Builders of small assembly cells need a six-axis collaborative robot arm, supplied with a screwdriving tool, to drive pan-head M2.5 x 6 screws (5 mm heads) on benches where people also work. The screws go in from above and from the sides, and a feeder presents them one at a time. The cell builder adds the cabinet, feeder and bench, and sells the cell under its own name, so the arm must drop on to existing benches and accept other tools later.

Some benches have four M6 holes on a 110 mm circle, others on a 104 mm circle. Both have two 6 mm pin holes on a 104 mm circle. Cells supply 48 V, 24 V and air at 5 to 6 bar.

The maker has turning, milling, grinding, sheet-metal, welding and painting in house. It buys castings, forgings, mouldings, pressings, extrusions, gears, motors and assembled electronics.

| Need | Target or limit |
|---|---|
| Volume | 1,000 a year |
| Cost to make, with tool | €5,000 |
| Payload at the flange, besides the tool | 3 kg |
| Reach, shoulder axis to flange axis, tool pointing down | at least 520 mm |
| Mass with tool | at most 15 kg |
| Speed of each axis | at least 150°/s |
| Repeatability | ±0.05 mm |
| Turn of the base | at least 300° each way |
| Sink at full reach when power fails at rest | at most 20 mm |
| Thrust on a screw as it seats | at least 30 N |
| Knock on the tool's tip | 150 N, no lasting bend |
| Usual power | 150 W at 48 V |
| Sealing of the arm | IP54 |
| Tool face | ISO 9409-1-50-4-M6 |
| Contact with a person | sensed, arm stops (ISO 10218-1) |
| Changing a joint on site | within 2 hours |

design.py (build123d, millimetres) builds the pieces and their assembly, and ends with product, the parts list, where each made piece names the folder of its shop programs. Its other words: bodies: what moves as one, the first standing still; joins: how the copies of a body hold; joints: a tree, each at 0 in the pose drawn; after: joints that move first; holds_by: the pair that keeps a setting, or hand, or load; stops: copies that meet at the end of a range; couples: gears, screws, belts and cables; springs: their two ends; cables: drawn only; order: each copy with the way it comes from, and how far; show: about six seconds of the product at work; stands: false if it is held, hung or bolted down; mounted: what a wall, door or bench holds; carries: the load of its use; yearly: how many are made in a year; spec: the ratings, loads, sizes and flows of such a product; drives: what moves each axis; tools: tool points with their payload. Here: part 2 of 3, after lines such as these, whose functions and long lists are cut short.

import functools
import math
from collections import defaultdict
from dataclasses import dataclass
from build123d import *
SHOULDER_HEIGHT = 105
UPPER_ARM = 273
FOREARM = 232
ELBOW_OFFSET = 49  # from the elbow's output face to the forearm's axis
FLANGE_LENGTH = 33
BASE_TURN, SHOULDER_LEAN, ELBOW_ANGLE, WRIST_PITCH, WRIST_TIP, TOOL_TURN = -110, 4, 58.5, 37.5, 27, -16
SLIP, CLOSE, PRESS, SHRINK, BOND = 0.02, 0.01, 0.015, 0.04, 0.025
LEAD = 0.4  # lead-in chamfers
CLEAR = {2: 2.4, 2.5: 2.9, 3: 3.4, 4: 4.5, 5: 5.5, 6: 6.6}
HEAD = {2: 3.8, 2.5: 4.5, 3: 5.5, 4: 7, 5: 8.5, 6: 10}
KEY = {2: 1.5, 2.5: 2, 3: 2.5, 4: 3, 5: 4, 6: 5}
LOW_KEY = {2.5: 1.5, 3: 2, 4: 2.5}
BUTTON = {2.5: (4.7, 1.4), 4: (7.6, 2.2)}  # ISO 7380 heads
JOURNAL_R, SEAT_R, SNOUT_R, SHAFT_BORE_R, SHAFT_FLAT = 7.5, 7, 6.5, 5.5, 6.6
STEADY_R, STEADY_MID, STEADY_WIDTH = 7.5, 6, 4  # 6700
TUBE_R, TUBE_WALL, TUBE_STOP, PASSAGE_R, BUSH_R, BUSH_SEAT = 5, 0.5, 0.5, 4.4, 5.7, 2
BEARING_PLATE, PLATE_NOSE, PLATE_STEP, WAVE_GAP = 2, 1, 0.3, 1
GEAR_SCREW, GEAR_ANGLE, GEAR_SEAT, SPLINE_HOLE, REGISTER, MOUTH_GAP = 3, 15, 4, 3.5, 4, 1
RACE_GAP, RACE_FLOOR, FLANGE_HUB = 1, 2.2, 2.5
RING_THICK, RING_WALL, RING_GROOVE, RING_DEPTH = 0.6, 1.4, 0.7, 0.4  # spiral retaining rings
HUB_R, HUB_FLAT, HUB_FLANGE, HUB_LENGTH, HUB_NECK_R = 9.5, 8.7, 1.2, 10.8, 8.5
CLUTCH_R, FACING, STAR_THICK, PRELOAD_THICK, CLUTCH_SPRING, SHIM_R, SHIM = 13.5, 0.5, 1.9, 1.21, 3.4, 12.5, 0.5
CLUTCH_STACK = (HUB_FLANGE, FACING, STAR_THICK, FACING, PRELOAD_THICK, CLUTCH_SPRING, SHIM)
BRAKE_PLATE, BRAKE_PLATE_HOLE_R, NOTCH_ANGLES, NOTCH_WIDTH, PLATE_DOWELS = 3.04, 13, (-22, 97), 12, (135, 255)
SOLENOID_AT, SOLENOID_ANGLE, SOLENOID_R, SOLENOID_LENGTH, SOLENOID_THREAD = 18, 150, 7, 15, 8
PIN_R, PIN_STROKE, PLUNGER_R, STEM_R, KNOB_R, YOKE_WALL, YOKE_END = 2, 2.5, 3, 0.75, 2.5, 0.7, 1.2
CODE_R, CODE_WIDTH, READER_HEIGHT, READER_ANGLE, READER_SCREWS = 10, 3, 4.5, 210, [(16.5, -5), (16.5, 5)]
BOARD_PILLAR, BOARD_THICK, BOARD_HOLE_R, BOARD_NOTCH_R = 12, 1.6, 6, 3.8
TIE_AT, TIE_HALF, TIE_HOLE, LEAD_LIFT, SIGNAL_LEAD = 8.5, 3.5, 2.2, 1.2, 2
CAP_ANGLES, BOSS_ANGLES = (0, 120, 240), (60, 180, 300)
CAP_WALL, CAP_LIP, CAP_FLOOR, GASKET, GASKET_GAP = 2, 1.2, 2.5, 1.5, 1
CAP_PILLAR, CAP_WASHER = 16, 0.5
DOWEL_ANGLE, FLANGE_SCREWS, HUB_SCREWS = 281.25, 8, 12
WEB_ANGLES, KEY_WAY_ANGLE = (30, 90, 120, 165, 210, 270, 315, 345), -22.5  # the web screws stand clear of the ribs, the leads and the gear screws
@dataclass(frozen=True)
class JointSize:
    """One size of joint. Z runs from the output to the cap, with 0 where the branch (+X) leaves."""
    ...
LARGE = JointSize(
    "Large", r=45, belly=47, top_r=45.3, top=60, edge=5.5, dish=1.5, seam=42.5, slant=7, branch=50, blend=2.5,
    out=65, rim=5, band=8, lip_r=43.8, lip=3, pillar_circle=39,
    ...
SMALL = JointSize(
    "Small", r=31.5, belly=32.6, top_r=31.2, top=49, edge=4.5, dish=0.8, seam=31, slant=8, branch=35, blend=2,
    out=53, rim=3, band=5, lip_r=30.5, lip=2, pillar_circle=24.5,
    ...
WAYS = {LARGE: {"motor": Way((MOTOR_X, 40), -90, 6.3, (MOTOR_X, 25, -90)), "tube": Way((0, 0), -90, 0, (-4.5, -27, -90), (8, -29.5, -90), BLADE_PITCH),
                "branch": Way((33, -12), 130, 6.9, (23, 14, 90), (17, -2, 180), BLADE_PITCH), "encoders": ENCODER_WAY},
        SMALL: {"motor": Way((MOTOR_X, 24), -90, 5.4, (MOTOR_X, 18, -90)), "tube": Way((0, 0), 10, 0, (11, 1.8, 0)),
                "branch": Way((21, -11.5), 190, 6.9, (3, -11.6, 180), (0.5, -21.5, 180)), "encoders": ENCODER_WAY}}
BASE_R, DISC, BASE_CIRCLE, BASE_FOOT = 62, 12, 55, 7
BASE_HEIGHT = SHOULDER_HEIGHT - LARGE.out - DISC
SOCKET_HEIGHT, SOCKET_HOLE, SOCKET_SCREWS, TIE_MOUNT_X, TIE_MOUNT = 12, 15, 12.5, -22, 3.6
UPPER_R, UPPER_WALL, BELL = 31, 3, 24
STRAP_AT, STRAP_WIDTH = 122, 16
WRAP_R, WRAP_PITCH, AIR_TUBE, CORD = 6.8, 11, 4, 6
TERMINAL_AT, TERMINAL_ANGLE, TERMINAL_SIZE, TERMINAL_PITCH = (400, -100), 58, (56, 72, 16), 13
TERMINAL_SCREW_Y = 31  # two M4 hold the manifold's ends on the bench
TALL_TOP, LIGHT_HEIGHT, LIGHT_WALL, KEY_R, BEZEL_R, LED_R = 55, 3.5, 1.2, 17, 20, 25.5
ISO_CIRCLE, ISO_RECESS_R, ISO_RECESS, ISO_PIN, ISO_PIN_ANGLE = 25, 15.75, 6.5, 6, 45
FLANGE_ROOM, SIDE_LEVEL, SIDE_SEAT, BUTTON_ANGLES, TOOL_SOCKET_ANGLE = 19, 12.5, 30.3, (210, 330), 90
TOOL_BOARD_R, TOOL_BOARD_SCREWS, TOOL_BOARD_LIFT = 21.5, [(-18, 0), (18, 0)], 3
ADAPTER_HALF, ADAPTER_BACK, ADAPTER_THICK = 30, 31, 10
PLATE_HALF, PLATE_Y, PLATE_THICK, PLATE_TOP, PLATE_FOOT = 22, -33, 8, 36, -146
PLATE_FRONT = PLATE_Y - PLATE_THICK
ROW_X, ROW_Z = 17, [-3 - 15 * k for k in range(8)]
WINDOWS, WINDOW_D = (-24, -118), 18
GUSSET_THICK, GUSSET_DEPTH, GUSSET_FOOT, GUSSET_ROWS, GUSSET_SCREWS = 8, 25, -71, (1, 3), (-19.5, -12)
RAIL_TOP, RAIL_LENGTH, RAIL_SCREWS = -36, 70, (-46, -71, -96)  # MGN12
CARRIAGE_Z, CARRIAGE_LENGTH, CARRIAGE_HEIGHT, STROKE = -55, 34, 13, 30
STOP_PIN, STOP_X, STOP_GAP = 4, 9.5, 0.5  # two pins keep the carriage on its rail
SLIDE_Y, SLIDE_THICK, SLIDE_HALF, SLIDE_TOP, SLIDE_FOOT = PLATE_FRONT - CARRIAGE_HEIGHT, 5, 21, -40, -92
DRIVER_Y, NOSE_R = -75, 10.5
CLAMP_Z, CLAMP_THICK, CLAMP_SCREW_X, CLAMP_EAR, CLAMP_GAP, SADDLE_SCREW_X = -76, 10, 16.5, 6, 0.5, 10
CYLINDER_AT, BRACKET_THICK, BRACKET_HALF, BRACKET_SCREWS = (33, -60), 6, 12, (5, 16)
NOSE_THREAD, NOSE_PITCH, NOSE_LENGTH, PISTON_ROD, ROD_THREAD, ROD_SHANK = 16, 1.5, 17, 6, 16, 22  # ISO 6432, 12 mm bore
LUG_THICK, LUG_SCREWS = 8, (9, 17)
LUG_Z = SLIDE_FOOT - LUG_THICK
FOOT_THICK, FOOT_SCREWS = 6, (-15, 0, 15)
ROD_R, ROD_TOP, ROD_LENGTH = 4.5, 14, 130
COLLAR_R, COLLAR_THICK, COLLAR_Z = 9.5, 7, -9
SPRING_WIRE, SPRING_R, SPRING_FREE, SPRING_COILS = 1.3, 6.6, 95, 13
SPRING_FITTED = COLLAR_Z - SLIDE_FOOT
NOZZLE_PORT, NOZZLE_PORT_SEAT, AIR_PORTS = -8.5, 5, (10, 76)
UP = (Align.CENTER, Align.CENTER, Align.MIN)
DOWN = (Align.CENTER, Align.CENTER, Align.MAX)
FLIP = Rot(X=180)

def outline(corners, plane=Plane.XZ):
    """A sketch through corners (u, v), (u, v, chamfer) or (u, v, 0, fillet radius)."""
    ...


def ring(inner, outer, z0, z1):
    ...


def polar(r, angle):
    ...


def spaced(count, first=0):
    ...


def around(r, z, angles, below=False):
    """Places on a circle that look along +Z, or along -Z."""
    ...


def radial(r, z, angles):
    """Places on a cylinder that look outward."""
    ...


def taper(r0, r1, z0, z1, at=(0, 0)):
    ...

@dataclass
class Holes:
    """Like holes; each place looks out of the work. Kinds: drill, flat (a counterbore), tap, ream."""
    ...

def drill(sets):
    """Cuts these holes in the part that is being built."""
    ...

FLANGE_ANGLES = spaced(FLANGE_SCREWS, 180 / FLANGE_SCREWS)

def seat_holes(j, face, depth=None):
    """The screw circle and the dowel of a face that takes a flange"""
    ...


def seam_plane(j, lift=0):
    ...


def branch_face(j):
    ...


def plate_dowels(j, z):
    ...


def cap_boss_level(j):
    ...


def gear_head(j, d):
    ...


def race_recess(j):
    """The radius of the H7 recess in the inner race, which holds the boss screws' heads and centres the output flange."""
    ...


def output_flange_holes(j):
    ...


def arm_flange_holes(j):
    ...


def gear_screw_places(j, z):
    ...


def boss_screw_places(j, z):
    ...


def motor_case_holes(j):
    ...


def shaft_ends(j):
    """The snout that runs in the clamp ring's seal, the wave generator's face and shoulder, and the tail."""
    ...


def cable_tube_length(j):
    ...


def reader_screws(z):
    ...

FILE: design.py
def tool_flange_section():
    """Z = 0 is the ISO 9409-1 face."""
    j, floor = SMALL, FLANGE_LENGTH - FLANGE_ROOM
    return outline([(0, ISO_RECESS), (ISO_RECESS_R, ISO_RECESS), (ISO_RECESS_R, 0, 0.5), (j.r, 0, 1), (j.r, FLANGE_LENGTH, 0.3), (j.pilot_r, FLANGE_LENGTH, 0.5), (j.pilot_r, floor), (0, floor)])


def tool_flange_holes():
    sides, level = (*BUTTON_ANGLES, TOOL_SOCKET_ANGLE), FLANGE_LENGTH - SIDE_LEVEL
    return {**seat_holes(SMALL, Pos(0, 0, FLANGE_LENGTH)),
            "board screws": Holes("tap", 2.5, 5.5, [Pos(*p, FLANGE_LENGTH - FLANGE_ROOM) for p in TOOL_BOARD_SCREWS], through=False),
            "tool screws": Holes("tap", 6, 8, around(ISO_CIRCLE, 0, spaced(4), True), through=False),
            "tool pin": Holes("ream", ISO_PIN, 6, around(ISO_CIRCLE, 0, [ISO_PIN_ANGLE], True), through=False),
            "side seats": Holes("flat", 12, SMALL.r - SIDE_SEAT, radial(SMALL.r, level, sides)),
            "side threads": Holes("tap", 8, SIDE_SEAT - SMALL.pilot_r + 1, radial(SIDE_SEAT, level, sides), fine=0.5)}


def make_tool_flange():
    with BuildPart() as part:
        revolve(tool_flange_section())
        drill(tool_flange_holes())
    return part.part


# ---------------------------------------------------------------- The screwdriving tool's made pieces

def facing_front(x, y, z):
    return Pos(x, y, z) * Rot(X=90)


def facing_back(x, y, z):
    return Pos(x, y, z) * Rot(X=-90)


def level(z):
    return Plane.XY.offset(z)


PLATE_MID, SLIDE_FRONT, CLAMP_MID = PLATE_Y - PLATE_THICK / 2, SLIDE_Y - SLIDE_THICK, CLAMP_Z + CLAMP_THICK / 2
SLIDE_MID, ADAPTER_BOSS = SLIDE_Y - SLIDE_THICK / 2, 3


def adapter_holes():
    gussets = [(s * ROW_X, y) for s in (-1, 1) for y in GUSSET_SCREWS]
    return {"tool screws": Holes("drill", CLEAR[6], ADAPTER_THICK, around(ISO_CIRCLE, 0, spaced(4))),
            "tool pin": Holes("ream", ISO_PIN + 0.03, ADAPTER_THICK, around(ISO_CIRCLE, 0, [ISO_PIN_ANGLE])),
            "counterbores": Holes("flat", 6.5, 4, [Pos(*p, 0) for p in gussets]),
            "gusset screws": Holes("drill", CLEAR[3], ADAPTER_THICK - 4, [Pos(*p, -4) for p in gussets])}


def adapter_sketch():
    return outline([(-ADAPTER_HALF, PLATE_Y, 7), (ADAPTER_HALF, PLATE_Y, 7), (ADAPTER_HALF, ADAPTER_BACK, 15), (-ADAPTER_HALF, ADAPTER_BACK, 15)], Plane.XY)


def make_adapter():
    with BuildPart() as part:
        extrude(adapter_sketch(), ADAPTER_THICK, dir=(0, 0, -1))
        revolve(outline([(0, 0), (ISO_RECESS_R - SLIP, 0), (ISO_RECESS_R - SLIP, ADAPTER_BOSS, 0.5), (0, ADAPTER_BOSS)]))  # ISO 9409-1 pilot
        drill(adapter_holes())
    return part.part


def gusset_holes():
    return {"adapter screws": Holes("tap", 3, 7, [Pos(0, y, -ADAPTER_THICK) for y in GUSSET_SCREWS], through=False),
            "plate screws": Holes("tap", 4, 7.5, [facing_front(0, PLATE_Y, ROW_Z[k]) for k in GUSSET_ROWS], through=False)}


def gusset_sketch():
    back = PLATE_Y + GUSSET_DEPTH
    return outline([(PLATE_Y, -ADAPTER_THICK), (back, -ADAPTER_THICK), (back, -ADAPTER_THICK - 16), (PLATE_Y + 5, GUSSET_FOOT), (PLATE_Y, GUSSET_FOOT)], Plane.YZ)


def make_gusset():
    with BuildPart() as part:
        extrude(gusset_sketch(), GUSSET_THICK / 2, both=True)
        drill(gusset_holes())
    return part.part


def backplate_holes():
    rows = [(s * ROW_X, z) for s in (-1, 1) for z in ROW_Z]
    stop = CARRIAGE_Z + CARRIAGE_LENGTH / 2 + STOP_GAP + STOP_PIN / 2
    return {"counterbores": Holes("flat", 7.5, 4, [facing_front(x, PLATE_FRONT, z) for x, z in rows]),
            "rows": Holes("drill", CLEAR[4], PLATE_THICK - 4, [facing_front(x, PLATE_FRONT + 4, z) for x, z in rows]),
            "windows": Holes("drill", WINDOW_D, PLATE_THICK, [facing_front(0, PLATE_FRONT, z) for z in WINDOWS]),
            "rail screws": Holes("tap", 3, PLATE_THICK, [facing_front(0, PLATE_FRONT, z) for z in RAIL_SCREWS]),
            "stop pins": Holes("ream", STOP_PIN, PLATE_THICK, [facing_front(s * STOP_X, PLATE_FRONT, stop) for s in (-1, 1)]),
            "bracket screws": Holes("tap", 4, 7.5, [Pos(x, PLATE_MID, PLATE_TOP) for x in BRACKET_SCREWS], through=False),
            "foot screws": Holes("tap", 3, 7, [Pos(x, PLATE_MID, PLATE_FOOT) * FLIP for x in FOOT_SCREWS], through=False)}


def backplate_sketch():
    return outline([(-PLATE_HALF, PLATE_FOOT), (PLATE_HALF, PLATE_FOOT), (PLATE_HALF, PLATE_TOP), (-PLATE_HALF, PLATE_TOP)], Plane.XZ.offset(-PLATE_Y))


def make_backplate():
    with BuildPart() as part:
        extrude(backplate_sketch(), PLATE_THICK, dir=(0, -1, 0))
        drill(backplate_holes())
    return part.part


CARRIAGE_SCREWS = [(x, CARRIAGE_Z + z) for x in (-10, 10) for z in (-7.5, 7.5)]  # MGN12C


def slide_plate_holes():
    return {"carriage screws": Holes("drill", CLEAR[3], SLIDE_THICK, [facing_front(x, SLIDE_FRONT, z) for x, z in CARRIAGE_SCREWS], sink=6.7),
            "lug screws": Holes("tap", 2.5, 7.5, [Pos(x, SLIDE_MID, SLIDE_FOOT) * FLIP for x in LUG_SCREWS], through=False),
            "saddle screws": Holes("drill", CLEAR[3], SLIDE_THICK, [facing_back(s * SADDLE_SCREW_X, SLIDE_Y, CLAMP_MID) for s in (-1, 1)], sink=6.7)}


def slide_plate_sketch():
    return outline([(-SLIDE_HALF, SLIDE_FOOT), (SLIDE_HALF, SLIDE_FOOT), (SLIDE_HALF, SLIDE_TOP), (-SLIDE_HALF, SLIDE_TOP)], Plane.XZ.offset(-SLIDE_Y))


def make_slide_plate():
    with BuildPart() as part:
        extrude(slide_plate_sketch(), SLIDE_THICK, dir=(0, -1, 0))
        drill(slide_plate_holes())
    return part.part


def saddle_holes():
    return {"saddle screws": Holes("tap", 3, 6, [facing_back(s * SADDLE_SCREW_X, SLIDE_FRONT, CLAMP_MID) for s in (-1, 1)], through=False),
            "clamp screws": Holes("tap", 4, 10.5, [facing_front(s * CLAMP_SCREW_X, DRIVER_Y + CLAMP_GAP, CLAMP_MID) for s in (-1, 1)], through=False)}


def saddle_sketch():
    with BuildSketch(level(CLAMP_Z)) as sketch:
        with Locations((0, DRIVER_Y + CLAMP_GAP)):
            Rectangle(2 * SLIDE_HALF, SLIDE_FRONT - DRIVER_Y - CLAMP_GAP, align=(Align.CENTER, Align.MIN))
        with Locations((0, DRIVER_Y)):
            Circle(NOSE_R, mode=Mode.SUBTRACT)
    return sketch.sketch


def make_saddle():
    with BuildPart() as part:
        extrude(saddle_sketch(), CLAMP_THICK)
        drill(saddle_holes())
    return part.part


def clamp_holes():
    return {"clamp screws": Holes("drill", CLEAR[4], CLAMP_EAR, [facing_front(s * CLAMP_SCREW_X, DRIVER_Y - CLAMP_GAP - CLAMP_EAR, CLAMP_MID) for s in (-1, 1)])}


def clamp_sketch():
    with BuildSketch(Plane((0, DRIVER_Y, CLAMP_Z))) as sketch:
        Circle(NOSE_R + 3)
        Rectangle(2 * SLIDE_HALF, 2 * (CLAMP_GAP + CLAMP_EAR))
        fillet(sketch.vertices().filter_by_position(Axis.X, -NOSE_R - 3, NOSE_R + 3), 2.6)
        Circle(NOSE_R, mode=Mode.SUBTRACT)
        split(bisect_by=Plane.XZ.offset(CLAMP_GAP))
    return sketch.sketch


def make_clamp():
    with BuildPart() as part:
        extrude(clamp_sketch(), CLAMP_THICK)
        drill(clamp_holes())
    return part.part


def lug_holes():
    return {"push rod": Holes("drill", 2 * ROD_R + 0.2, LUG_THICK, [Pos(*CYLINDER_AT, SLIDE_FOOT)]),
            "lug screws": Holes("drill", CLEAR[2.5], LUG_THICK, [Pos(x, SLIDE_MID, SLIDE_FOOT) for x in LUG_SCREWS])}


def lug_sketch():
    x, y = CYLINDER_AT
    return outline([(5, SLIDE_FRONT - 1), (x - 9, SLIDE_FRONT - 1, 0, 2.6), (x - 9, y - 8, 1), (x + 9, y - 8, 1), (x + 9, y + 8, 1), (5, y + 8)], level(LUG_Z))


def make_lug():
    with BuildPart() as part:
        extrude(lug_sketch(), LUG_THICK, dir=(0, 0, 1))
        drill(lug_holes())
    return part.part


def cylinder_bracket_holes():
    top = PLATE_TOP + BRACKET_THICK
    return {"cylinder": Holes("drill", NOSE_THREAD + 0.5, BRACKET_THICK, [Pos(*CYLINDER_AT, top)]),
            "bracket screws": Holes("drill", CLEAR[4], BRACKET_THICK, [Pos(x, PLATE_MID, top) for x in BRACKET_SCREWS])}


def cylinder_bracket_sketch():
    (x, y), half = CYLINDER_AT, BRACKET_HALF
    return outline([(0, PLATE_Y), (0, PLATE_FRONT - 2), (x - half, PLATE_FRONT - 2, 0, 6), (x - half, y - half, 2), (x + half, y - half, 2), (x + half, y + 10), (PLATE_HALF, PLATE_Y)], level(PLATE_TOP))


def make_cylinder_bracket():
    with BuildPart() as part:
        extrude(cylinder_bracket_sketch(), BRACKET_THICK, dir=(0, 0, 1))
        drill(cylinder_bracket_holes())
    return part.part


def foot_holes():
    return {"nozzle": Holes("drill", 10.1, FOOT_THICK, [Pos(0, DRIVER_Y, PLATE_FOOT)]),
            "foot screws": Holes("drill", CLEAR[3], FOOT_THICK, [Pos(x, PLATE_MID, PLATE_FOOT) for x in FOOT_SCREWS])}


def foot_sketch():
    side = [(19, PLATE_Y), (19, PLATE_FRONT - 2), (9, PLATE_FRONT - 2, 0, 5.5), (9, DRIVER_Y - 9, 0, 8)]
    return outline(side + [(-x, *rest) for x, *rest in reversed(side)], level(PLATE_FOOT))


def make_foot():
    with BuildPart() as part:
        extrude(foot_sketch(), FOOT_THICK, dir=(0, 0, -1))
        drill(foot_holes())
    return part.part


NOZZLE_TOP, NOZZLE_TIP, NOZZLE_THREAD, NOZZLE_BORE, NOZZLE_THROAT, NOZZLE_STEP = 12, -39, 8, 5.5, 4.4, -20
GUIDE_BUSH, GUIDE_LENGTH, BIT_R = 6, 6, 1.5
HEAD_POCKET, HEAD_POCKET_DEPTH = 5.2, 9  # for a whole ISO 7045 M2.5 x 6 screw: 5 mm head, 8.1 mm long over all


def nozzle_section():
    """The bit runs in a bush inside the M10 x 1 thread. The whole screw is sucked into the pocket, and its head seals on the throat's edge."""
    bush, bore, throat, pocket, floor = GUIDE_BUSH / 2, NOZZLE_BORE / 2, NOZZLE_THROAT / 2, HEAD_POCKET / 2, NOZZLE_TIP + HEAD_POCKET_DEPTH
    return outline([(bush, NOZZLE_TOP, 0.3), (5, NOZZLE_TOP, 0.7), (5, 0), (7.5, 0), (7.5, -3, LEAD), (6, -3), (6, -14, LEAD), (4.2, -14),
                    (4.2, NOZZLE_TIP, 0, 0.8), (pocket, NOZZLE_TIP, LEAD), (pocket, floor), (throat, floor), (throat, NOZZLE_STEP - 0.6 * (bore - throat)), (bore, NOZZLE_STEP),
                    (bore, NOZZLE_TOP - GUIDE_LENGTH), (bush, NOZZLE_TOP - GUIDE_LENGTH)])


def nozzle_holes():
    return {"port seat": Holes("flat", 8, 1, radial(NOZZLE_PORT_SEAT + 1, NOZZLE_PORT, [0])),
            "vacuum port": Holes("tap", 3, 3.5, radial(NOZZLE_PORT_SEAT, NOZZLE_PORT, [0]))}


def make_nozzle():
    with BuildPart() as part:
        revolve(nozzle_section())
        drill(nozzle_holes())
    return part.part


def push_rod_section():
    return outline([(0, 0), (ROD_R, 0, 0.5), (ROD_R, -ROD_LENGTH, 0.8), (0, -ROD_LENGTH)])


ROD_END = -ROD_SHANK - ROD_THREAD  # from the cylinder's shoulder


def push_rod_holes():
    return {"piston rod": Holes("tap", PISTON_ROD, ROD_TOP - PLATE_TOP - BRACKET_THICK - ROD_END + 2, [Location()], through=False)}


def make_push_rod():
    with BuildPart() as part:
        revolve(push_rod_section())
        drill(push_rod_holes())
    return part.part


def collar_section():
    bore = ROD_R + SLIP
    return outline([(bore, 0, 0.3), (COLLAR_R, 0, 0.6), (COLLAR_R, COLLAR_THICK, 0.6), (bore, COLLAR_THICK, 0.3)])


def collar_holes():
    return {"set screw": Holes("tap", 4, COLLAR_R - ROD_R + 1, radial(COLLAR_R, COLLAR_THICK / 2, [0]))}


def make_collar():
    with BuildPart() as part:
        revolve(collar_section())
        drill(collar_holes())
    return part.part


def make_cushion_spring():
    with BuildPart() as part:
        revolve(ring(SPRING_R - SPRING_WIRE, SPRING_R, 0, SPRING_FITTED))
    return part.part


# ---------------------------------------------------------------- Bought parts

def hexagon(across, z0, z1, mode=Mode.ADD):
    with BuildSketch(level(z0)) as sketch:
        RegularPolygon(across / 2, 6, major_radius=False)
    extrude(sketch.sketch, z1 - z0, mode=mode)


def make_sleeve(inner, outer, length):
    """A plain ring: washer, bush, spacer, code ring."""
    with BuildPart() as part:
        revolve(ring(inner, outer, 0, length))
    return part.part


def make_clutch_spring():
    return make_sleeve(HUB_R + 0.3, SHIM_R - 0.3, CLUTCH_SPRING)

def make_retaining_ring(bore):
    return make_sleeve(bore, bore + RING_WALL, RING_THICK)


def make_cap_screw(d, length, heads=HEAD):
    with BuildPart() as part:
        revolve(outline([(0, -length), (d / 2, -length, 0.12 * d), (d / 2, 0), (heads[d] / 2, 0), (heads[d] / 2, d, 0.08 * d), (0, d)]))
        hexagon(KEY[d], 0.45 * d, d, Mode.SUBTRACT)
    return part.part


def make_washer(bore, outside, thick, slit=0):
    with BuildPart() as part:
        revolve(ring(bore / 2, outside / 2, 0, thick))
        if slit:
            Box(outside, slit, 4 * thick, rotation=(20, 0, 0), align=(Align.MIN, Align.CENTER, Align.CENTER), mode=Mode.SUBTRACT)
    return part.part


def make_button_screw(d, length):
    head, high = BUTTON[d]
    with BuildPart() as part:
        revolve(outline([(0, -length), (d / 2, -length, 0.12 * d), (d / 2, 0), (head / 2, 0), (head / 2, 0.15 * high), (0.45 * head, 0.4 * high), (0.2 * head, high), (0, high)]))
        hexagon(LOW_KEY[d], 0.4 * high, high, Mode.SUBTRACT)
    return part.part


def make_sunk_screw(d, length):
    with BuildPart() as part:
        revolve(outline([(0, -length), (d / 2, -length, 0.1 * d), (d / 2, -0.62 * d), (1.12 * d, 0), (0, 0)]))
        hexagon(LOW_KEY[d], -0.44 * d, 0, Mode.SUBTRACT)
    return part.part


def make_set_screw(d, length):
    with BuildPart() as part:
        revolve(outline([(0, -length), (d / 2, -length, 0.12 * d), (d / 2, 0), (0, 0)]))
        hexagon(d / 2, -d / 2, 0, Mode.SUBTRACT)
    return part.part


def make_dowel(d, length):
    with BuildPart() as part:
        revolve(outline([(0, 0), (d / 2, 0, 0.1 * d), (d / 2, length, 0.1 * d), (0, length)]))
    return part.part


def make_nut(d, across, thick):
    with BuildPart() as part:
        hexagon(across, 0, thick)
        revolve(outline([(d / 2, 0), (0.6 * across, 0, 0.095 * across), (0.6 * across, thick, 0.095 * across), (d / 2, thick)]), mode=Mode.INTERSECT)
    return part.part


def make_pillar(d, length, across, stud):
    with BuildPart() as part:
        hexagon(across, 0, length)
        Cylinder(d / 2, stud, align=DOWN)
        with Locations((0, 0, length)):
            Cylinder(d / 2, 8, align=DOWN, mode=Mode.SUBTRACT)
    return part.part


def o_ring_bore(j):
    return 2 * (j.pilot_r - j.cord)


def make_o_ring(j):
    with BuildPart() as part:
        Torus((o_ring_bore(j) + j.cord) / 2, j.cord / 2)
    return part.part


def make_lip_seal(r, seat, width):
    """For a shaft and a seat of these radii; the grease is on the side of Z = 0."""
    back = width - 0.8
    with BuildPart() as part:
        revolve(outline([(seat, 0), (seat, width), (r + 0.7, width), (r, 1), (r, 0.5), (r + 0.7, 0.5), (r + 1.3, back), (seat - 0.8, back), (seat - 0.8, 0)]))
    return part.part


def make_snout_seal(j):
    return make_lip_seal(SNOUT_R, j.snout_seal_r, j.snout_seal)


def make_tie_mount():
    with BuildPart() as part:
        Box(12.5, 12.5, 1, align=UP)
        Box(7, 5, TIE_MOUNT, align=UP)
        with Locations((0, 0, 1)):
            Box(2.6, 5, TIE_MOUNT - BOARD_THICK - 1, align=UP, mode=Mode.SUBTRACT)
    return part.part


def make_cable_tie():
    """Through the board and round the bus, which runs along X; Z = 0 is the board's top."""
    high = LEAD_LIFT + SIGNAL_LEAD / 2
    with BuildPart() as part:
        with BuildSketch(Plane.YZ):
            with Locations((0, (high - BOARD_THICK) / 2)):
                RectangleRounded(2 * TIE_HALF + 0.8, high + BOARD_THICK + 1.6, 1.3)
                RectangleRounded(2 * TIE_HALF - 0.8, high + BOARD_THICK, 0.5, mode=Mode.SUBTRACT)
        extrude(amount=0.9, both=True)
        with Locations((0, 0, high)):
            Box(3, 3, 2.5, align=UP)
    return part.part


def make_output_code_ring():
    """Its collar stands on the inner ring of the cable tube's bearing."""
    bore, collar, foot = TUBE_R + BOND, STEADY_MID - 0.2, READER_HEIGHT - CODE_WIDTH
    with BuildPart() as part:
        revolve(outline([(bore, 0, 0.3), (collar, 0), (collar, foot), (CODE_R, foot), (CODE_R, READER_HEIGHT), (bore, READER_HEIGHT)]))
    return part.part


def make_cable_bush():
    """It grips the tube from outside and leaves the bore free; Z = 0 lies on the tube's end."""
    seat = TUBE_R + 0.05
    with BuildPart() as part:
        revolve(outline([(seat, -BUSH_SEAT, 0.3), (BUSH_R, -BUSH_SEAT), (BUSH_R, 1.1), (PASSAGE_R, 1.1, 0, 0.8), (PASSAGE_R, 0), (seat, 0)]))
    return part.part


def raceway(j, gap):
    """The crossed rollers' envelope, carried on the inner ring"""
    r, mid = j.race_r + gap, j.z_cup - 1 - j.raceway
    return [(r, mid - j.raceway), (r + j.raceway, mid), (r, mid + j.raceway)]


def inner_race_holes(j):
    return {"hub screws": Holes("tap", j.hub_screw, j.race - 2, around(j.hub_circle, j.z_race, spaced(HUB_SCREWS), True)),
            "boss screws": Holes("drill", j.boss_screw + 0.3, RACE_FLOOR, boss_screw_places(j, j.z_cup - RACE_FLOOR))}


def make_inner_race(j):
    """Its spigot centres the flexspline's boss and the clamp ring."""
    recess, floor, spigot, end = race_recess(j), j.z_cup - RACE_FLOOR, j.boss_bore_r - CLOSE, j.z_clamp + 1.5
    with BuildPart() as part:
        revolve(outline([(recess, j.z_race, 0.3), (j.race_r, j.z_race), *raceway(j, 0), (j.race_r, j.z_cup), (spigot, j.z_cup), (spigot, end, 0.2),
                         (TUBE_R + 0.05, end), (TUBE_R + 0.05, floor, 0.3), (recess, floor)]))
        drill(inner_race_holes(j))
    return part.part


def make_outer_race(j):
    """It takes the circular spline's pilot. The output screws' heads pass its waist, and its shoulder keeps them captive."""
    front, back, pilot, waist = j.z_race + RACE_GAP, j.z_cup - 0.3, j.spline_pilot_r + CLOSE, j.screw_circle - HEAD[j.screw] / 2 - 0.35
    with BuildPart() as part:
        revolve(outline([(j.race_r + 0.05, front), *raceway(j, 0.05), (j.race_r + 0.05, back), (pilot, back), (pilot, j.z_spline, 0.3),
                         (j.gear_r, j.z_spline), (j.gear_r, j.z_lift), (waist, j.z_lift), (waist, front)]))
        drill({"counterbores": Holes("flat", gear_head(j, GEAR_SCREW) + 0.7, GEAR_SEAT, gear_screw_places(j, j.z_race)),
               "gear screws": Holes("drill", GEAR_SCREW + 0.2, j.z_spline - j.z_race, gear_screw_places(j, j.z_race))})
    return part.part


def make_flexspline(j):
    mouth, teeth, floor = j.z_gear - MOUTH_GAP, j.z_spline - 1, j.z_cup + 1.2
    with BuildPart() as part:
        revolve(outline([(j.boss_bore_r, j.z_cup, 0.3), (j.boss_r, j.z_cup), (j.boss_r, floor), (j.cup_r, floor, 0, 1), (j.cup_r, teeth), (j.cup_r + 0.4, teeth), (j.cup_r + 0.4, mouth),
                         (j.cup_r - 0.4, mouth), (j.cup_r - 0.4, floor + 0.5, 0, 0.6), (j.boss_r, floor + 0.5), (j.boss_r, j.z_clamp), (j.boss_bore_r, j.z_clamp)]))
        drill({"boss screws": Holes("drill", CLEAR[j.boss_screw], j.boss, boss_screw_places(j, j.z_cup))})
    return part.part


def make_circular_spline(j):
    bore, foot = j.cup_r + 0.6, j.z_spline - j.spline_pilot
    with BuildPart() as part:
        revolve(outline([(bore, foot), (j.spline_pilot_r, foot, 0.2), (j.spline_pilot_r, j.z_spline), (j.gear_r, j.z_spline, 0.3), (j.gear_r, j.z_gear, 0.3), (bore, j.z_gear, 0.3)]))
        drill({"gear screws": Holes("drill", SPLINE_HOLE, j.spline, gear_screw_places(j, j.z_spline))})
    return part.part


def make_wave_generator(j):
    _, nose, cam, _ = shaft_ends(j)
    r, mouth = j.cup_r - 0.45, j.z_gear - MOUTH_GAP
    with BuildPart() as part:
        revolve(outline([(0, nose), (r - 4.5, nose), (r - 4.5, nose + 1.5), (r - 1.2, nose + 1.5), (r - 1.2, nose), (r, nose, 0.3), (r, mouth), (r - 1.2, mouth), (r - 1.2, cam), (0, cam)]))
        with BuildSketch(level(nose)):
            Circle(SEAT_R)
            split(bisect_by=Plane.YZ.offset(SHAFT_FLAT + SLIP), keep=Keep.BOTTOM)
            with PolarLocations((r - 4.5 + SEAT_R) / 2, 6):
                Circle(r / 9 - 0.5)
        extrude(amount=cam - nose, mode=Mode.SUBTRACT)
        add(taper(SEAT_R - 0.6, SEAT_R + 0.2, cam - 0.8, cam), mode=Mode.SUBTRACT)
    return part.part


def stator_slots(j, gap):
    inner, outer = j.rotor_r + 1.5 + gap, j.stator_r - 2 - gap
    half = [r * math.tan(math.pi / j.slots) - 1.2 - gap for r in (inner, outer)]
    with BuildSketch(level(j.z_stack)) as sketch:
        with PolarLocations(0, j.slots):
            Polygon((inner, -half[0]), (outer, -half[1]), (outer, half[1]), (inner, half[0]), align=None)
    return sketch.sketch


def make_stator(j):
    with BuildPart() as part:
        revolve(outline([(j.rotor_r + 0.4, j.z_stack), (j.stator_r + SHRINK, j.z_stack), (j.stator_r + SHRINK, j.z_stack + j.stack, 0.3), (j.rotor_r + 0.4, j.z_stack + j.stack)]))
        extrude(stator_slots(j, 0), j.stack, mode=Mode.SUBTRACT)
    return part.part


def make_winding(j):
    inner, outer = j.rotor_r + 1.2, j.stator_r - 1.2
    with BuildPart() as part:
        revolve(ring(inner, outer, j.z_stator, j.z_stack))
        revolve(ring(inner, outer, j.z_stack + j.stack, j.z_stator + j.stator))
        extrude(stator_slots(j, 0.2), j.stack)
    return part.part


def make_rotor(j):
    with BuildPart() as part:
        revolve(outline([(j.rotor_bore, j.z_stack, 0.3), (j.rotor_r, j.z_stack), (j.rotor_r, j.z_stack + j.stack), (j.rotor_bore, j.z_stack + j.stack)]))
        with BuildSketch(level(j.z_stack)):  # the gaps between the magnets
            with PolarLocations(j.rotor_r, j.poles):
                Rectangle(3.6, 1)
        extrude(amount=j.stack, mode=Mode.SUBTRACT)
    return part.part


def ball_track(r, width):
    """The balls' envelope, carried on the inner ring"""
    return [(r, 0), (r, 0.3 * width), (r + width / 5, width / 2, 0, width / 6), (r, 0.7 * width), (r, width)]


def make_bearing_inner(bore, mid, width):
    with BuildPart() as part:
        revolve(outline([(bore, 0, 0.25), *ball_track(mid, width), (bore, width, 0.25)]))
    return part.part


def make_bearing_outer(mid, outside, width):
    with BuildPart() as part:
        revolve(outline([(outside, 0, 0.3), (outside, width, 0.3), *ball_track(mid + 0.03, width)[::-1]]))
    return part.part


PIN_TIP, PLUNGER = -BRAKE_PLATE - 2.5, (0, 7)  # the pin clears the teeth by 0.7, and falls 1.8 between them
KNOB_FOOT, BOBBIN_R = SOLENOID_LENGTH + PIN_STROKE + 0.7, PLUNGER_R + 0.05


def make_solenoid():
    """The steel yoke: threaded neck, shell and pole."""
    guide, stem, neck, shell, roof = PIN_R + 0.05, STEM_R + 0.05, SOLENOID_THREAD / 2, SOLENOID_R - YOKE_WALL, SOLENOID_LENGTH - YOKE_END
    low = PLUNGER[0] - PIN_STROKE
    with BuildPart() as part:
        revolve(outline([(guide, PIN_TIP + 0.3), (neck, PIN_TIP + 0.3), (neck, 0), (SOLENOID_R, 0), (SOLENOID_R, SOLENOID_LENGTH, 0.3), (stem, SOLENOID_LENGTH), (stem, PLUNGER[1]),
                         (BOBBIN_R, PLUNGER[1]), (BOBBIN_R, roof), (shell, roof), (shell, YOKE_END), (BOBBIN_R, YOKE_END), (BOBBIN_R, low), (guide, low)]))
    return part.part


def make_solenoid_coil():
    with BuildPart() as part:
        revolve(ring(BOBBIN_R, SOLENOID_R - YOKE_WALL, YOKE_END, SOLENOID_LENGTH - YOKE_END))
    return part.part


def make_brake_pin():
    """The plunger, drawn in: the brake is off. Without power, its knob is pulled with the cap off."""
    with BuildPart() as part:
        revolve(outline([(0, PIN_TIP), (PIN_R, PIN_TIP, 0.3), (PIN_R, PLUNGER[0]), (PLUNGER_R, PLUNGER[0]), (PLUNGER_R, PLUNGER[1]), (STEM_R, PLUNGER[1]),
                         (STEM_R, KNOB_FOOT), (KNOB_R, KNOB_FOOT), (KNOB_R, KNOB_FOOT + 1.2, 0.4), (0, KNOB_FOOT + 1.2)]))
    return part.part


def make_encoder_reader():
    with BuildPart() as part:
        with BuildSketch():
            with Locations((14.5, 0)):
                RectangleRounded(9, 15, 1)
            Circle(CODE_R + 0.5, mode=Mode.SUBTRACT)
            with Locations(READER_SCREWS):
                Circle(1.05, mode=Mode.SUBTRACT)
        extrude(amount=READER_HEIGHT)
    return part.part


def make_base_socket():
    with BuildPart() as part:
        with BuildSketch():
            RectangleRounded(21, 32, 2)
            with Locations((0, -SOCKET_SCREWS), (0, SOCKET_SCREWS)):
                Circle(CLEAR[3] / 2, mode=Mode.SUBTRACT)
        extrude(amount=2.5)
        with BuildSketch():
            RectangleRounded(18, 18, 2)
        extrude(amount=18)
        Cylinder(SOCKET_HOLE / 2 - 0.3, 6, align=DOWN)
    return part.part


def make_base_plug():
    with BuildPart() as part:
        for z, size in ((10, 22), (30, 22), (54, 17)):
            with BuildSketch(level(z)):
                RectangleRounded(size, size, 3)
        loft(ruled=True)
        with BuildSketch(level(10)):
            RectangleRounded(18, 18, 2)
        extrude(amount=8, mode=Mode.SUBTRACT)
        hexagon(15, 54, 62)
        revolve(outline([(0, 62), (7, 62), (7, 68, 0, 3), (0, 68)]))
        for side in (-1, 1):  # the latch's two levers, each on its pivot
            extrude(outline([(side * 11, 11), (side * 13, 11, 0.8), (side * 13, 22), (side * 14.5, 29, 0.4), (side * 13, 29), (side * 11, 22)], Plane.YZ), 5, both=True)
        with Locations((0, 0, 20.5)):
            Cylinder(2, 27, rotation=(90, 0, 0))
    return part.part


TERMINAL_PORTS = [Pos(-TERMINAL_SIZE[0] / 2, TERMINAL_PITCH * (k - 1.5), TERMINAL_SIZE[2] / 2) * Rot(Y=-90) for k in range(4)]  # three for air, one for the cord
PORT_LENGTH = 9


def make_valve_terminal():
    """A manifold with four slices: dump valve, feed valve, vacuum ejector and switched outlet. The cell's air and the cabinet's lead plug in at +X."""
    length, _, high = TERMINAL_SIZE
    inlets = [Rot(Z=180) * p for p in TERMINAL_PORTS[::3]]
    with BuildPart() as part:
        Box(*TERMINAL_SIZE, align=UP)
        with BuildSketch(level(high)):
            with GridLocations(0, TERMINAL_PITCH, 1, len(TERMINAL_PORTS)):
                RectangleRounded(length - 4, TERMINAL_PITCH - 1, 1)
        extrude(amount=22)
        with Locations(*TERMINAL_PORTS, *inlets):
            Cylinder(5, PORT_LENGTH, align=UP)
        drill({"air": Holes("drill", AIR_TUBE, PORT_LENGTH, [p * Pos(0, 0, PORT_LENGTH) for p in TERMINAL_PORTS[:3]]),
               "cord": Holes("drill", CORD, PORT_LENGTH, [TERMINAL_PORTS[3] * Pos(0, 0, PORT_LENGTH)]),
               "inlets": Holes("drill", 6, PORT_LENGTH, [p * Pos(0, 0, PORT_LENGTH) for p in inlets]),
               "bench screws": Holes("drill", CLEAR[4], high, [Pos(0, s * TERMINAL_SCREW_Y, high) for s in (-1, 1)])})
    return part.part


def make_flange_button():
    with BuildPart() as part:
        revolve(outline([(0, -8), (4, -8), (4, 0), (5.5, 0), (5.5, 1.2, 0.4), (3.8, 1.2), (3.8, 0.6), (3.2, 0.6), (3.2, 1.8, 0, 0.8), (0, 1.8)]))
    return part.part


def make_tool_socket():
    with BuildPart() as part:
        revolve(outline([(0, -8), (4, -8), (4, 0), (5.5, 0), (5.5, 2, 0.4), (4, 2), (4, 8), (2.8, 8), (2.8, 3), (0, 3)]))
    return part.part


def make_led_ring():
    """The cap's screws pass through its notches."""
    with BuildPart() as part:
        revolve(ring(LED_R - 3.8, LED_R + 3.5, 0, 1.6))
        drill({"notches": Holes("drill", 6, 1.6, around(SMALL.pillar_circle, 1.6, CAP_ANGLES))})
    return part.part


STRAP_REACH = UPPER_R + WRAP_R


def make_strap():
    """Round the upper arm and the wrapped hoses at +X."""
    turn = math.degrees(math.acos((UPPER_R - WRAP_R) / STRAP_REACH))
    with BuildPart() as part:
        for lift, mode in ((1.2, Mode.ADD), (0, Mode.SUBTRACT)):
            (ax, ay), (bx, by) = polar(UPPER_R + lift, turn), polar(WRAP_R + lift, turn)
            with BuildSketch():
                with BuildLine():
                    ThreePointArc((ax, ay), (-UPPER_R - lift, 0), (ax, -ay))
                    Line((ax, -ay), (STRAP_REACH + bx, -by))
                    ThreePointArc((STRAP_REACH + bx, -by), (STRAP_REACH + WRAP_R + lift, 0), (STRAP_REACH + bx, by))
                    Line((STRAP_REACH + bx, by), (ax, ay))
                make_face()
            extrude(amount=STRAP_WIDTH / 2, both=True, mode=mode)
    return part.part


def make_rail():
    with BuildPart() as part:
        side = [(6, 0), (6, -4), (5, -5), (6, -6), (6, -8)]
        extrude(outline(side + [(-x, y) for x, y in reversed(side)], Plane((0, PLATE_FRONT, RAIL_TOP))), RAIL_LENGTH, dir=(0, 0, -1))
        places = [facing_front(0, PLATE_FRONT - 8, z) for z in RAIL_SCREWS]
        drill({"counterbores": Holes("flat", 6, 4.5, places), "screws": Holes("drill", 3.5, 8, places)})
    return part.part


def carriage_holes():
    return {"screws": Holes("tap", 3, 4, [facing_front(x, SLIDE_Y, z) for x, z in CARRIAGE_SCREWS])}


def make_carriage():
    with BuildPart() as part:
        side = [(6.05, -8.05), (6.05, -5.98), (5.07, -5), (6.05, -4.02), (6.05, -3), (13.5, -3), (13.5, -CARRIAGE_HEIGHT)]
        extrude(outline(side + [(-x, y) for x, y in reversed(side)], Plane((0, PLATE_FRONT, CARRIAGE_Z))), CARRIAGE_LENGTH / 2, both=True)
        drill(carriage_holes())
    return part.part


DRIVER_TOP, DRIVER_NOSE, BIT_TIP, LEVER_TURN = 78, -93, -178, -25
BAIL_HALF, BAIL_HEIGHT, BAIL_LEAN, BAIL_TURN = 8, 40, 8, 60


def make_screwdriver():
    shoulder, lever = CLAMP_Z + CLAMP_THICK, Rot(Z=LEVER_TURN)
    seam = [(15.3, -61.5), (14.9, -61.2), (15.3, -60.9)]
    grip = [(r, -46 + 3 * k + dz) for k in range(13) for r, dz in ((13.6, 0), (13.6, 1), (13.2, 2))]
    with BuildPart() as part:
        revolve(outline([(0, -78), (5.05, -78), (5.05, -84), (4.05, -84), (4.05, DRIVER_NOSE), (NOSE_R, DRIVER_NOSE, 1.5), (NOSE_R, shoulder), (15.3, shoulder, 0, 2), *seam, (15.3, -57, 0, 12),
                         *grip, (13.6, -6), (15.5, 20, 0, 60), (15.5, DRIVER_TOP, 0, 5), (5, DRIVER_TOP), (4, DRIVER_TOP + 18), (0, DRIVER_TOP + 18)]))
        swelling = outline([(0, -6), (5, -6), (10.5, 42, 0, 40), (5, 60), (0, 60)], Plane.YZ)  # round the lever's pivot
        add(Solid.revolve(swelling.face(), 360, Axis.Z).moved(lever * Pos(0, -8)))
        with BuildSketch(Plane(lever * Pos(0, -13, 19) * Rot(X=90))):  # the recess that the lever swings into
            RectangleRounded(13, 45, 3)
        extrude(amount=10, mode=Mode.SUBTRACT)
        for z, width, reach in ((-2, 8, 19.5), (22, 11, 20.5), (40, 10, 19.5)):  # start lever
            with BuildSketch(Plane(lever * Pos(0, 5 - reach, z))):
                RectangleRounded(width, 10, 2.5)
        loft()
    return part.part


def make_driver_bail():
    """The wire loop that the screwdriver can be hung by, in two bosses beside the cord."""
    top = Vector(0, -BAIL_LEAN, BAIL_HEIGHT)
    with BuildPart() as part:
        with BuildLine() as wire:
            legs = [TangentArc((x, 0, 0), top + (x, 0, 0), tangent=(0, 0, 1)) for x in (-BAIL_HALF, BAIL_HALF)]
            TangentArc(legs[0] @ 1, legs[1] @ 1, tangent=legs[0] % 1)
        with BuildSketch(Plane((-BAIL_HALF, 0, 0))):
            Circle(0.7)
        sweep(path=wire.wire())
        with GridLocations(2 * BAIL_HALF, 0, 2, 1):
            Cone(2.5, 1.8, 3, align=UP)
    return part.part


def make_driver_spindle():
    with BuildPart() as part:
        revolve(outline([(0, -78.1), (5, -78.1), (5, -83.9), (4, -83.9), (4, DRIVER_NOSE - 1), (5.2, DRIVER_NOSE - 1), (5.2, -102, 1), (BIT_R, -102), (BIT_R, BIT_TIP + 3), (0.4, BIT_TIP), (0, BIT_TIP)]))
    return part.part


PISTON = (58, 66)


def cylinder_ports():
    return {"ports": Holes("tap", 5, 4, [facing_front(0, -8.5, z) for z in AIR_PORTS])}


def make_cylinder():
    """ISO 6432; Z = 0 is the shoulder of its nose. The barrel is rolled into a groove in each end cap."""
    low, guide, nose = PISTON[0] - STROKE, PISTON_ROD / 2 + 0.05, NOSE_THREAD / 2
    with BuildPart() as part:
        revolve(outline([(guide, -NOSE_LENGTH), (nose, -NOSE_LENGTH, 0.8), (nose, 0), (10, 0, 0.5), (10, 16, 0.6), (8.5, 16), (8.5, 18, 0.6), (7, 18), (7, 65), (8.5, 65, 0.6), (8.5, 67),
                         (10, 67, 0.6), (10, 84, 1), (nose, 84), (nose, 98, 1), (0, 98), (0, PISTON[1]), (6, PISTON[1]), (6, low), (guide, low)]))
        with Locations((0, -10.5, 0)):
            Box(20, 4, 84, align=UP, mode=Mode.SUBTRACT)
        with Locations([(s * 8, 0, 85) for s in (-1, 1)]):  # the flats and the eye of the rear tang
            Box(4, 16, 14, align=UP, mode=Mode.SUBTRACT)
        with Locations((0, 0, 92)):
            Cylinder(3, 16, rotation=(0, 90, 0), mode=Mode.SUBTRACT)
        drill(cylinder_ports())
        with Locations((0, -4.5, AIR_PORTS[0])):  # air ways from the ports to both ends of the bore
            Cylinder(0.8, AIR_PORTS[1] - AIR_PORTS[0], align=UP, mode=Mode.SUBTRACT)
    return part.part


def make_piston_rod():
    with BuildPart() as part:
        revolve(outline([(0, ROD_END), (PISTON_ROD / 2, ROD_END, 0.6), (PISTON_ROD / 2, PISTON[0]), (5.95, PISTON[0]), (5.95, PISTON[1]), (0, PISTON[1])]))
    return part.part


VALVE_OUTLET = (19, 0, 7)


def make_flow_valve():
    with BuildPart() as part:
        revolve(outline([(0, -3), (2.5, -3), (2.5, 0), (4.8, 0), (4.8, 12, 0.8), (2, 12), (2, 14), (3.5, 14), (3.5, 18, 0.6), (0, 18)]))
        hexagon(6, 12, 13.5)  # the needle's lock nut
        with BuildSketch(level(14)):  # the knob's knurl
            with PolarLocations(3.6, 16, 10):
                Rectangle(0.7, 0.7, rotation=45)
        extrude(amount=4, mode=Mode.SUBTRACT)
        revolve(outline([(0, 0), (0, 3.8), (9, 3.8), (9, 5), (16, 5), (16, 3.5), (17.5, 3.5), (17.5, 5), (VALVE_OUTLET[0], 5), (VALVE_OUTLET[0], 0)], level(VALVE_OUTLET[2])),
                Axis((0, 0, VALVE_OUTLET[2]), (1, 0, 0)))
        drill({"inlet": Holes("drill", 2, VALVE_OUTLET[0], [Pos(VALVE_OUTLET) * Rot(Y=90)]), "outlet": Holes("drill", 2.4, 12, [Pos(0, 0, -3) * FLIP])})
    return part.part


FITTING_LENGTH = 13


def make_vacuum_fitting():
    with BuildPart() as part:
        revolve(outline([(0.8, -2.5), (1.5, -2.5), (1.5, 0), (3.5, 0), (3.5, 2), (4.8, 2, 0.6), (4.8, 10), (3.5, 10), (3.5, 11.5), (4.8, 11.5), (4.8, FITTING_LENGTH), (0.8, FITTING_LENGTH)]))
    return part.part


# ---------------------------------------------------------------- Where everything stands

def mounted_on(face, j):
    return face * Pos(0, 0, j.out)


def carrying(frame, j, turn):
    """The small joint whose branch is bolted to this joint's output."""
    return frame * Pos(0, 0, -j.out - SMALL.branch) * Rot(Z=turn) * Rot(Y=-90)


FLOOR = Rot(Z=BASE_TURN)
BASE = FLOOR * Pos(0, 0, DISC)
J1 = Pos(0, 0, SHOULDER_HEIGHT) * Rot(Z=-90)
J2 = mounted_on(J1 * branch_face(LARGE), LARGE) * Rot(Z=90 - SHOULDER_LEAN)
J3 = J2 * Pos(UPPER_ARM, 0, 0) * Rot(Z=180)
UPPER = J2 * branch_face(LARGE) * Pos(0, 0, LARGE.rim)
FORE = J3 * Pos(0, 0, -LARGE.out) * Rot(Z=-ELBOW_ANGLE) * FLIP
J4 = FORE * Pos(FOREARM, 0, ELBOW_OFFSET) * Rot(Z=180)
J5 = carrying(J4, SMALL, 180 + WRIST_PITCH)
J6 = carrying(J5, SMALL, -90 - WRIST_TIP)
TOOL = J6 * Pos(0, 0, -SMALL.out - FLANGE_LENGTH) * Rot(Z=TOOL_TURN)
STRAP = J2 * Pos(STRAP_AT, 0, 0) * Rot(Y=90) * Rot(Z=-50)
CYLINDER = TOOL * Pos(*CYLINDER_AT, PLATE_TOP + BRACKET_THICK)
VALVES = [CYLINDER * port * Rot(Z=turn) for port, turn in zip(cylinder_ports()["ports"].places, (-10, 25))]
NOZZLE = TOOL * Pos(0, DRIVER_Y, PLATE_FOOT - FOOT_THICK)
TERMINAL = Rot(Z=TERMINAL_ANGLE) * Pos(*TERMINAL_AT)
TOOL_BOARD_TOP = TOOL * Pos(0, 0, FLANGE_LENGTH - FLANGE_ROOM + TOOL_BOARD_LIFT + BOARD_THICK)


@dataclass
class Drive:
    name: str
    size: JointSize
    frame: Location
    seat: Location  # the face that its output flange is bolted to
    case: str  # the link of its housing
    output: str  # the link of its output
    travel: tuple


DRIVES = [
    Drive("J1", LARGE, J1, BASE * Pos(0, 0, BASE_HEIGHT), "shoulder", "base", (-360, 360)),
    Drive("J2", LARGE, J2, J1 * branch_face(LARGE), "upper arm", "shoulder", (SHOULDER_LEAN - 175, SHOULDER_LEAN + 175)),
    Drive("J3", LARGE, J3, FORE * FLIP, "upper arm", "forearm", (ELBOW_ANGLE - 180 - 175, ELBOW_ANGLE - 180 + 175)),
    Drive("J4", SMALL, J4, J5 * branch_face(SMALL), "forearm", "wrist 1", (-WRIST_PITCH - 175, -WRIST_PITCH + 175)),
    Drive("J5", SMALL, J5, J6 * branch_face(SMALL), "wrist 1", "wrist 2", (-360, 360)),
    Drive("J6", SMALL, J6, TOOL * Pos(0, 0, FLANGE_LENGTH), "wrist 2", "flange", (-360, 360))]
LINKS = ["base", "shoulder", "upper arm", "forearm", "wrist 1", "wrist 2", "flange"]
RATIO, STOP = 100, f"Dowel {STOP_PIN}x{2 * PLATE_THICK}"

places, bodies = defaultdict(list), defaultdict(list, {link: [] for link in LINKS})
joins, joints, inner_joints, couples, drives, stops, cables = [], [], [], [], [], [], []


def put(piece, place, body):
    """Notes a copy's place and link, and gives its name."""
    places[piece].append(place)
    bodies[body].append(f"{piece}-{len(places[piece])}")
    return bodies[body][-1]


def point(frame, *at):
    return [round(v, 4) for v in (frame * Pos(*at or (0, 0, 0))).position]


def way(frame, *along):
    return [round(v, 7) for v in (frame * Pos(*along or (0, 0, 1))).position - frame.position]


def step(names, frame, travel):
    """These copies come in from the frame's +Z side."""
    return {"put": [names] if isinstance(names, str) else names, "from": way(frame), "travel": travel}


def group(name, first, steps, frame, travel):
    return [{"group": name, "steps": [{"put": [first] if isinstance(first, str) else first}, *steps]}, step("@" + name, frame, travel)]


def screws(d, length, frame, spots, body, kind="Screw"):
    """Screws that stand side by side, and the step that puts them in."""
    return step([put(f"{kind} M{d:g}x{length:g}", frame * p, body) for p in spots], frame * spots[0], length + 25)


def pilot_seal(j, face, body):
    return put(f"{j.name} pilot seal", face * Pos(0, 0, 1.2 - j.pilot + j.groove / 2), body)


def dowels(d, length, depth, frame, spots, host, body):
    """Pins that are pressed so deep into the host, and the step that puts them in."""
    pins = [put(f"Dowel {d}x{length}", frame * p * Pos(0, 0, -depth), body) for p in spots]
    joins.extend([pin, host, "press"] for pin in pins)
    return step(pins, frame * spots[0], 15)


def dowel_step(j, face, host, body, spots=None):
    return dowels(j.dowel, 2 * j.dowel + 2, j.dowel + 2, face, spots or around(j.screw_circle, 0, [DOWEL_ANGLE]), host, body)


def wound_in(name):
    return {"put": [name], "in_place": "wound"}


def fit_clutch(d, shaft):
    """The brake's toothed ring between two facings. A wave spring under a ring sets its slip: 0.9 N m in a large joint, 0.27 N m in a small one."""
    j, frame, spin = d.size, d.frame * Pos(0, 0, d.size.z_hub), d.name + " rotor"
    layers = ("Brake hub", "Friction facing", "Toothed ring", "Friction facing", "Preload ring", f"{j.name} clutch spring", "Shim ring", "Hub ring")
    hub, lower, toothed, upper, preload, spring, shim, clip = (put(piece, frame * Pos(0, 0, sum(CLUTCH_STACK[:k])), spin) for k, piece in enumerate(layers))
    joins.extend([[hub, shaft, "press"], [lower, toothed, "glue"], [upper, toothed, "glue"]])
    return hub, group(d.name + " clutch", hub, [*group(d.name + " toothed ring", toothed, [step(lower, frame * FLIP, 5), step(upper, frame, 5)], frame, 15),
                                                *[step(name, frame, 15) for name in (preload, spring, shim)], wound_in(clip)], frame, 20)

def fit_cartridge(d):
    """Motor, brake clutch, gear and output flange with its captive screws: the motor case, and the steps that follow it.

    The shaft stands on its free end while rear bearing, hub and wave generator are pressed on, so no force passes the balls."""
    j, rear, front, out, spin = d.size, d.frame, d.frame * FLIP, mounted_on(d.seat, d.size), d.name + " rotor"

    def own(piece, body):
        return put(f"{j.name} {piece}", rear, body)

    def common(piece, body, z):
        return put(piece, rear * Pos(0, 0, z), body)

    case, plate, stator, winding, spline, outer = (own(p, d.case) for p in ("motor case", "bearing plate", "stator", "winding", "circular spline", "outer race"))
    shaft, rotor, cam = (own(p, spin) for p in ("motor shaft", "rotor", "wave generator"))
    bearings = [[common("Bearing inner", spin, z), common("Bearing outer", d.case, z)] for z in (j.z_bearing, j.z_rear)]
    wave, clip = common("Wave spring", d.case, j.z_bearing - WAVE_GAP), common("Bearing ring", d.case, j.z_ring)
    seal = common("Lip seal", d.case, j.z_gear - PLATE_NOSE - 0.3)
    inner, cup, clamp = (put(f"{j.name} {p}", out, d.output) for p in ("inner race", "flexspline", "clamp ring"))
    snout_seal = put(f"{j.name} snout seal", out * Pos(0, 0, j.z_snout + j.snout_seal) * FLIP, d.output)
    flange = put(f"{j.name} output flange", d.seat, d.output)
    mouth = d.seat * Pos(0, 0, TUBE_STOP - j.pilot)
    tube = put(f"{j.name} cable tube", mouth, d.output)
    bushes = [put("Cable bush", mouth * end, d.output) for end in (FLIP, Pos(0, 0, cable_tube_length(j)))]
    (hub, clutch), head = fit_clutch(d, shaft), j.z_hub + HUB_LENGTH + CODE_WIDTH
    steady = [common("Tube bearing inner", d.output, head - STEADY_WIDTH), common("Tube bearing outer", spin, head - STEADY_WIDTH)]
    fast, slow = common("Motor code ring", spin, head - CODE_WIDTH), common("Output code ring", d.output, head)
    joins.extend([[stator, case, "press"], [rotor, shaft, "glue"], [cam, shaft, "press"], [seal, plate, "press"], [snout_seal, clamp, "press"], [tube, flange, "glue"],
                  [plate, case, "press"], *([bush, tube, "glue"] for bush in bushes), [steady[1], hub, "glue"], [fast, hub, "glue"], [slow, tube, "glue"], *([b[0], shaft, "press"] for b in bearings)])

    k = DRIVES.index(d)
    rated, peak, speed = (64, 80, 180) if j is LARGE else (10, 28, 220)  # the gears pass on 80% and 72%; the controller limits the peak
    joints.append({"name": d.name, "type": "hinge", "on": LINKS[k], "moves": LINKS[k + 1], "at": point(rear, 0, 0, j.z_race + j.race / 2), "axis": way(rear), "range": list(d.travel)})
    inner_joints.append({"name": spin, "type": "hinge", "on": d.case, "moves": spin, "at": point(rear), "axis": way(rear)})
    couples.append({"follows": spin, "drive": d.name, "ratio": RATIO if d.output == LINKS[k] else -RATIO, "between": [cam, cup], "unit": True})
    drives.append({"joint": d.name, "by": [stator, rotor], "rated": rated, "peak": peak, "speed": speed, "brake": True})

    gear = [step(cup, rear, 35), *group(d.name + " clamp ring", clamp, [step(snout_seal, rear, 10)], rear, 35),
            screws(j.boss_screw, j.boss_screw_length, out, inner_race_holes(j)["boss screws"].places, d.output, j.gear_screw_kind), step(spline, rear, 20)]
    output = [step(tube, rear, 20), step(bushes[0], front, 10), step(pilot_seal(j, d.seat, d.output), front, 8),
              screws(j.screw, j.screw_length, d.seat, around(j.screw_circle, j.rim, FLANGE_ANGLES), d.output)]
    return case, [
        step([stator, winding], front, 50), dowel_step(j, rear, case, d.case, motor_case_holes(j)["dowel"].places),
        *group(d.name + " shaft", shaft, [step(rotor, rear, 55), step(bearings[0], front, 35)], front, 70),
        *group(d.name + " bearing plate", plate, [step(seal, front, 10), step(wave, rear, 10)], front, 35),
        step(bearings[1], rear, 25), wound_in(clip), *clutch, step(cam, front, 25),
        *group(d.name + " gear", [outer, inner], gear, front, 35),
        screws(GEAR_SCREW, j.gear_screw_length, rear, gear_screw_places(j, j.z_race + GEAR_SEAT), d.case, j.gear_screw_kind),
        *group(d.name + " output", flange, output, front, 125),
        screws(j.hub_screw, j.hub_screw_length, d.seat, output_flange_holes(j)["hub screws"].places, d.output),
        *[step(name, rear, 20) for name in (steady, fast, slow, bushes[1])]]


def band_step(d):
    j = d.size
    band = put(f"{j.name} band", d.frame * Pos(0, 0, j.z_front) * FLIP, d.case)
    joins.append([band, d.housing, "glue"])
    return step(band, d.frame * FLIP, 12)


def tie_step(place, holder, body):
    tie = put("Cable tie", place, body)
    joins.append([tie, holder, "tie"])
    return {"put": [tie], "in_place": "tied"}


def board_top(d):
    return d.frame * Pos(0, 0, d.size.z_board + BOARD_THICK)


def stick_on(d, piece):
    """On adhesive tape. LED ring and key are plugged in before their cap goes on; the light ring peels off to reach the cap's screws."""
    top = d.frame * Pos(0, 0, TALL_TOP)
    name = put(piece, top, d.case)
    joins.append([name, d.cap, "glue"])
    return step(name, top, 10)


def build_joint(d):
    """A whole joint but its cap, which is run in and has its encoders set on the bench: its first piece, and the steps that follow it.

    Its output screws are captive, and rise into the housing as it is set on its seat. A long hexagon key reaches them from the cap end,
    through the notches in board, brake plate and web; with the brake's knob pulled, the joint is turned from one screw to the next."""
    j, frame, body = d.size, d.frame, d.case
    case, cartridge = fit_cartridge(d)
    deck, brake = frame * Pos(0, 0, j.z_deck), d.name + " brake pin"
    at = deck * Pos(*polar(SOLENOID_AT, SOLENOID_ANGLE))
    solenoid, coil, pin = put("Solenoid", at, body), put("Solenoid coil", at, body), put("Brake pin", at, brake)
    inner_joints.append({"name": brake, "type": "slide", "on": body, "moves": brake, "at": point(at), "axis": way(frame * FLIP), "range": [0, PIN_STROKE], "holds_by": [solenoid, pin]})
    stops.extend({"joint": brake, "at": end, "between": [pin, solenoid]} for end in (0, PIN_STROKE))
    d.housing, d.board = put(f"{j.name} housing", frame, body), put(f"{j.name} drive board", frame * Pos(0, 0, j.z_board), body)
    return case, [
        *cartridge, *group(d.name + " housing", d.housing, [band_step(d)], frame, 125),
        screws(j.screw, j.web_screw_length, frame, around(j.web_circle, j.z_web + j.web, WEB_ANGLES), body),
        dowels(2, 6, 3.5, frame, plate_dowels(j, j.z_plate), d.housing, body),
        *group(d.name + " brake plate", put(f"{j.name} brake plate", frame * Pos(0, 0, j.z_plate), body), [step([solenoid, coil, pin], frame, 15)], frame, 35),
        step([put(f"Pillar M2.5x{BOARD_PILLAR}", deck * p, body) for p in around(j.pillar_circle, 0, BOSS_ANGLES)], frame, 30),
        step([put(f"Pillar M3x{CAP_PILLAR}", deck * p, body) for p in around(j.pillar_circle, 0, CAP_ANGLES)], frame, 30),
        *[step(put("Encoder reader", deck * Pos(0, 0, k * READER_HEIGHT) * Rot(Z=READER_ANGLE), body), frame, 30) for k in range(2)],
        screws(2, 12, deck, reader_screws(2 * READER_HEIGHT), body),
        step(d.board, frame, 30),
        screws(2.5, 6, board_top(d), around(j.pillar_circle, 0, BOSS_ANGLES), body)]


def close_joint(d):
    """When both neighbours are on: the bus is drawn in, plugged in on the board's top and tied down, and the cap goes on."""
    j, frame, body, tall = d.size, d.frame, d.case, d is DRIVES[-1]
    d.cap = put("Tall cap" if tall else f"{j.name} cap", frame, body)
    wells = around(j.pillar_circle, cap_boss_level(j) + CAP_FLOOR, CAP_ANGLES)
    return [
        *[tie_step(board_top(d) * WAYS[j][name].frame * Pos(TIE_AT, 0), d.board, body) for name in ("tube", "branch")],
        step(put(f"{j.name} gasket", frame * seam_plane(j, (GASKET_GAP - GASKET) / 2).location, body), frame, 30),
        *(group("last cap", d.cap, [stick_on(d, "LED ring"), stick_on(d, "Pause key")], frame, 35) if tall else [step(d.cap, frame, 35)]),
        step([put("Sealing washer", frame * p, body) for p in wells], frame, 20),
        screws(3, 8, frame * Pos(0, 0, CAP_WASHER), wells, body, "Black screw"),
        *([stick_on(d, "Light ring")] if tall else [])]


def fit_arm_flange(d):
    j, face = d.size, d.frame * branch_face(d.size)
    flange = put(f"{j.name} arm flange", face, d.case)
    pin = dowel_step(j, face, flange, d.case, arm_flange_holes(j)["arm pin"].places)
    return [*group(d.name + " arm flange", flange, [step(pilot_seal(j, face, d.case), face * FLIP, 8), pin], face, 15),
            screws(j.screw, j.screw_length - 2, face, arm_flange_holes(j)["flange screws"].places, d.case, "Button screw")]


def fit_joint(d, side, arm_flange=False):
    """The joint comes to the arm in one piece, from this side."""
    first, steps = build_joint(d)
    steps.append(dowel_step(d.size, d.frame * branch_face(d.size), d.housing, d.case))
    return group(d.name, first, steps + (fit_arm_flange(d) if arm_flange else []), side, 20)
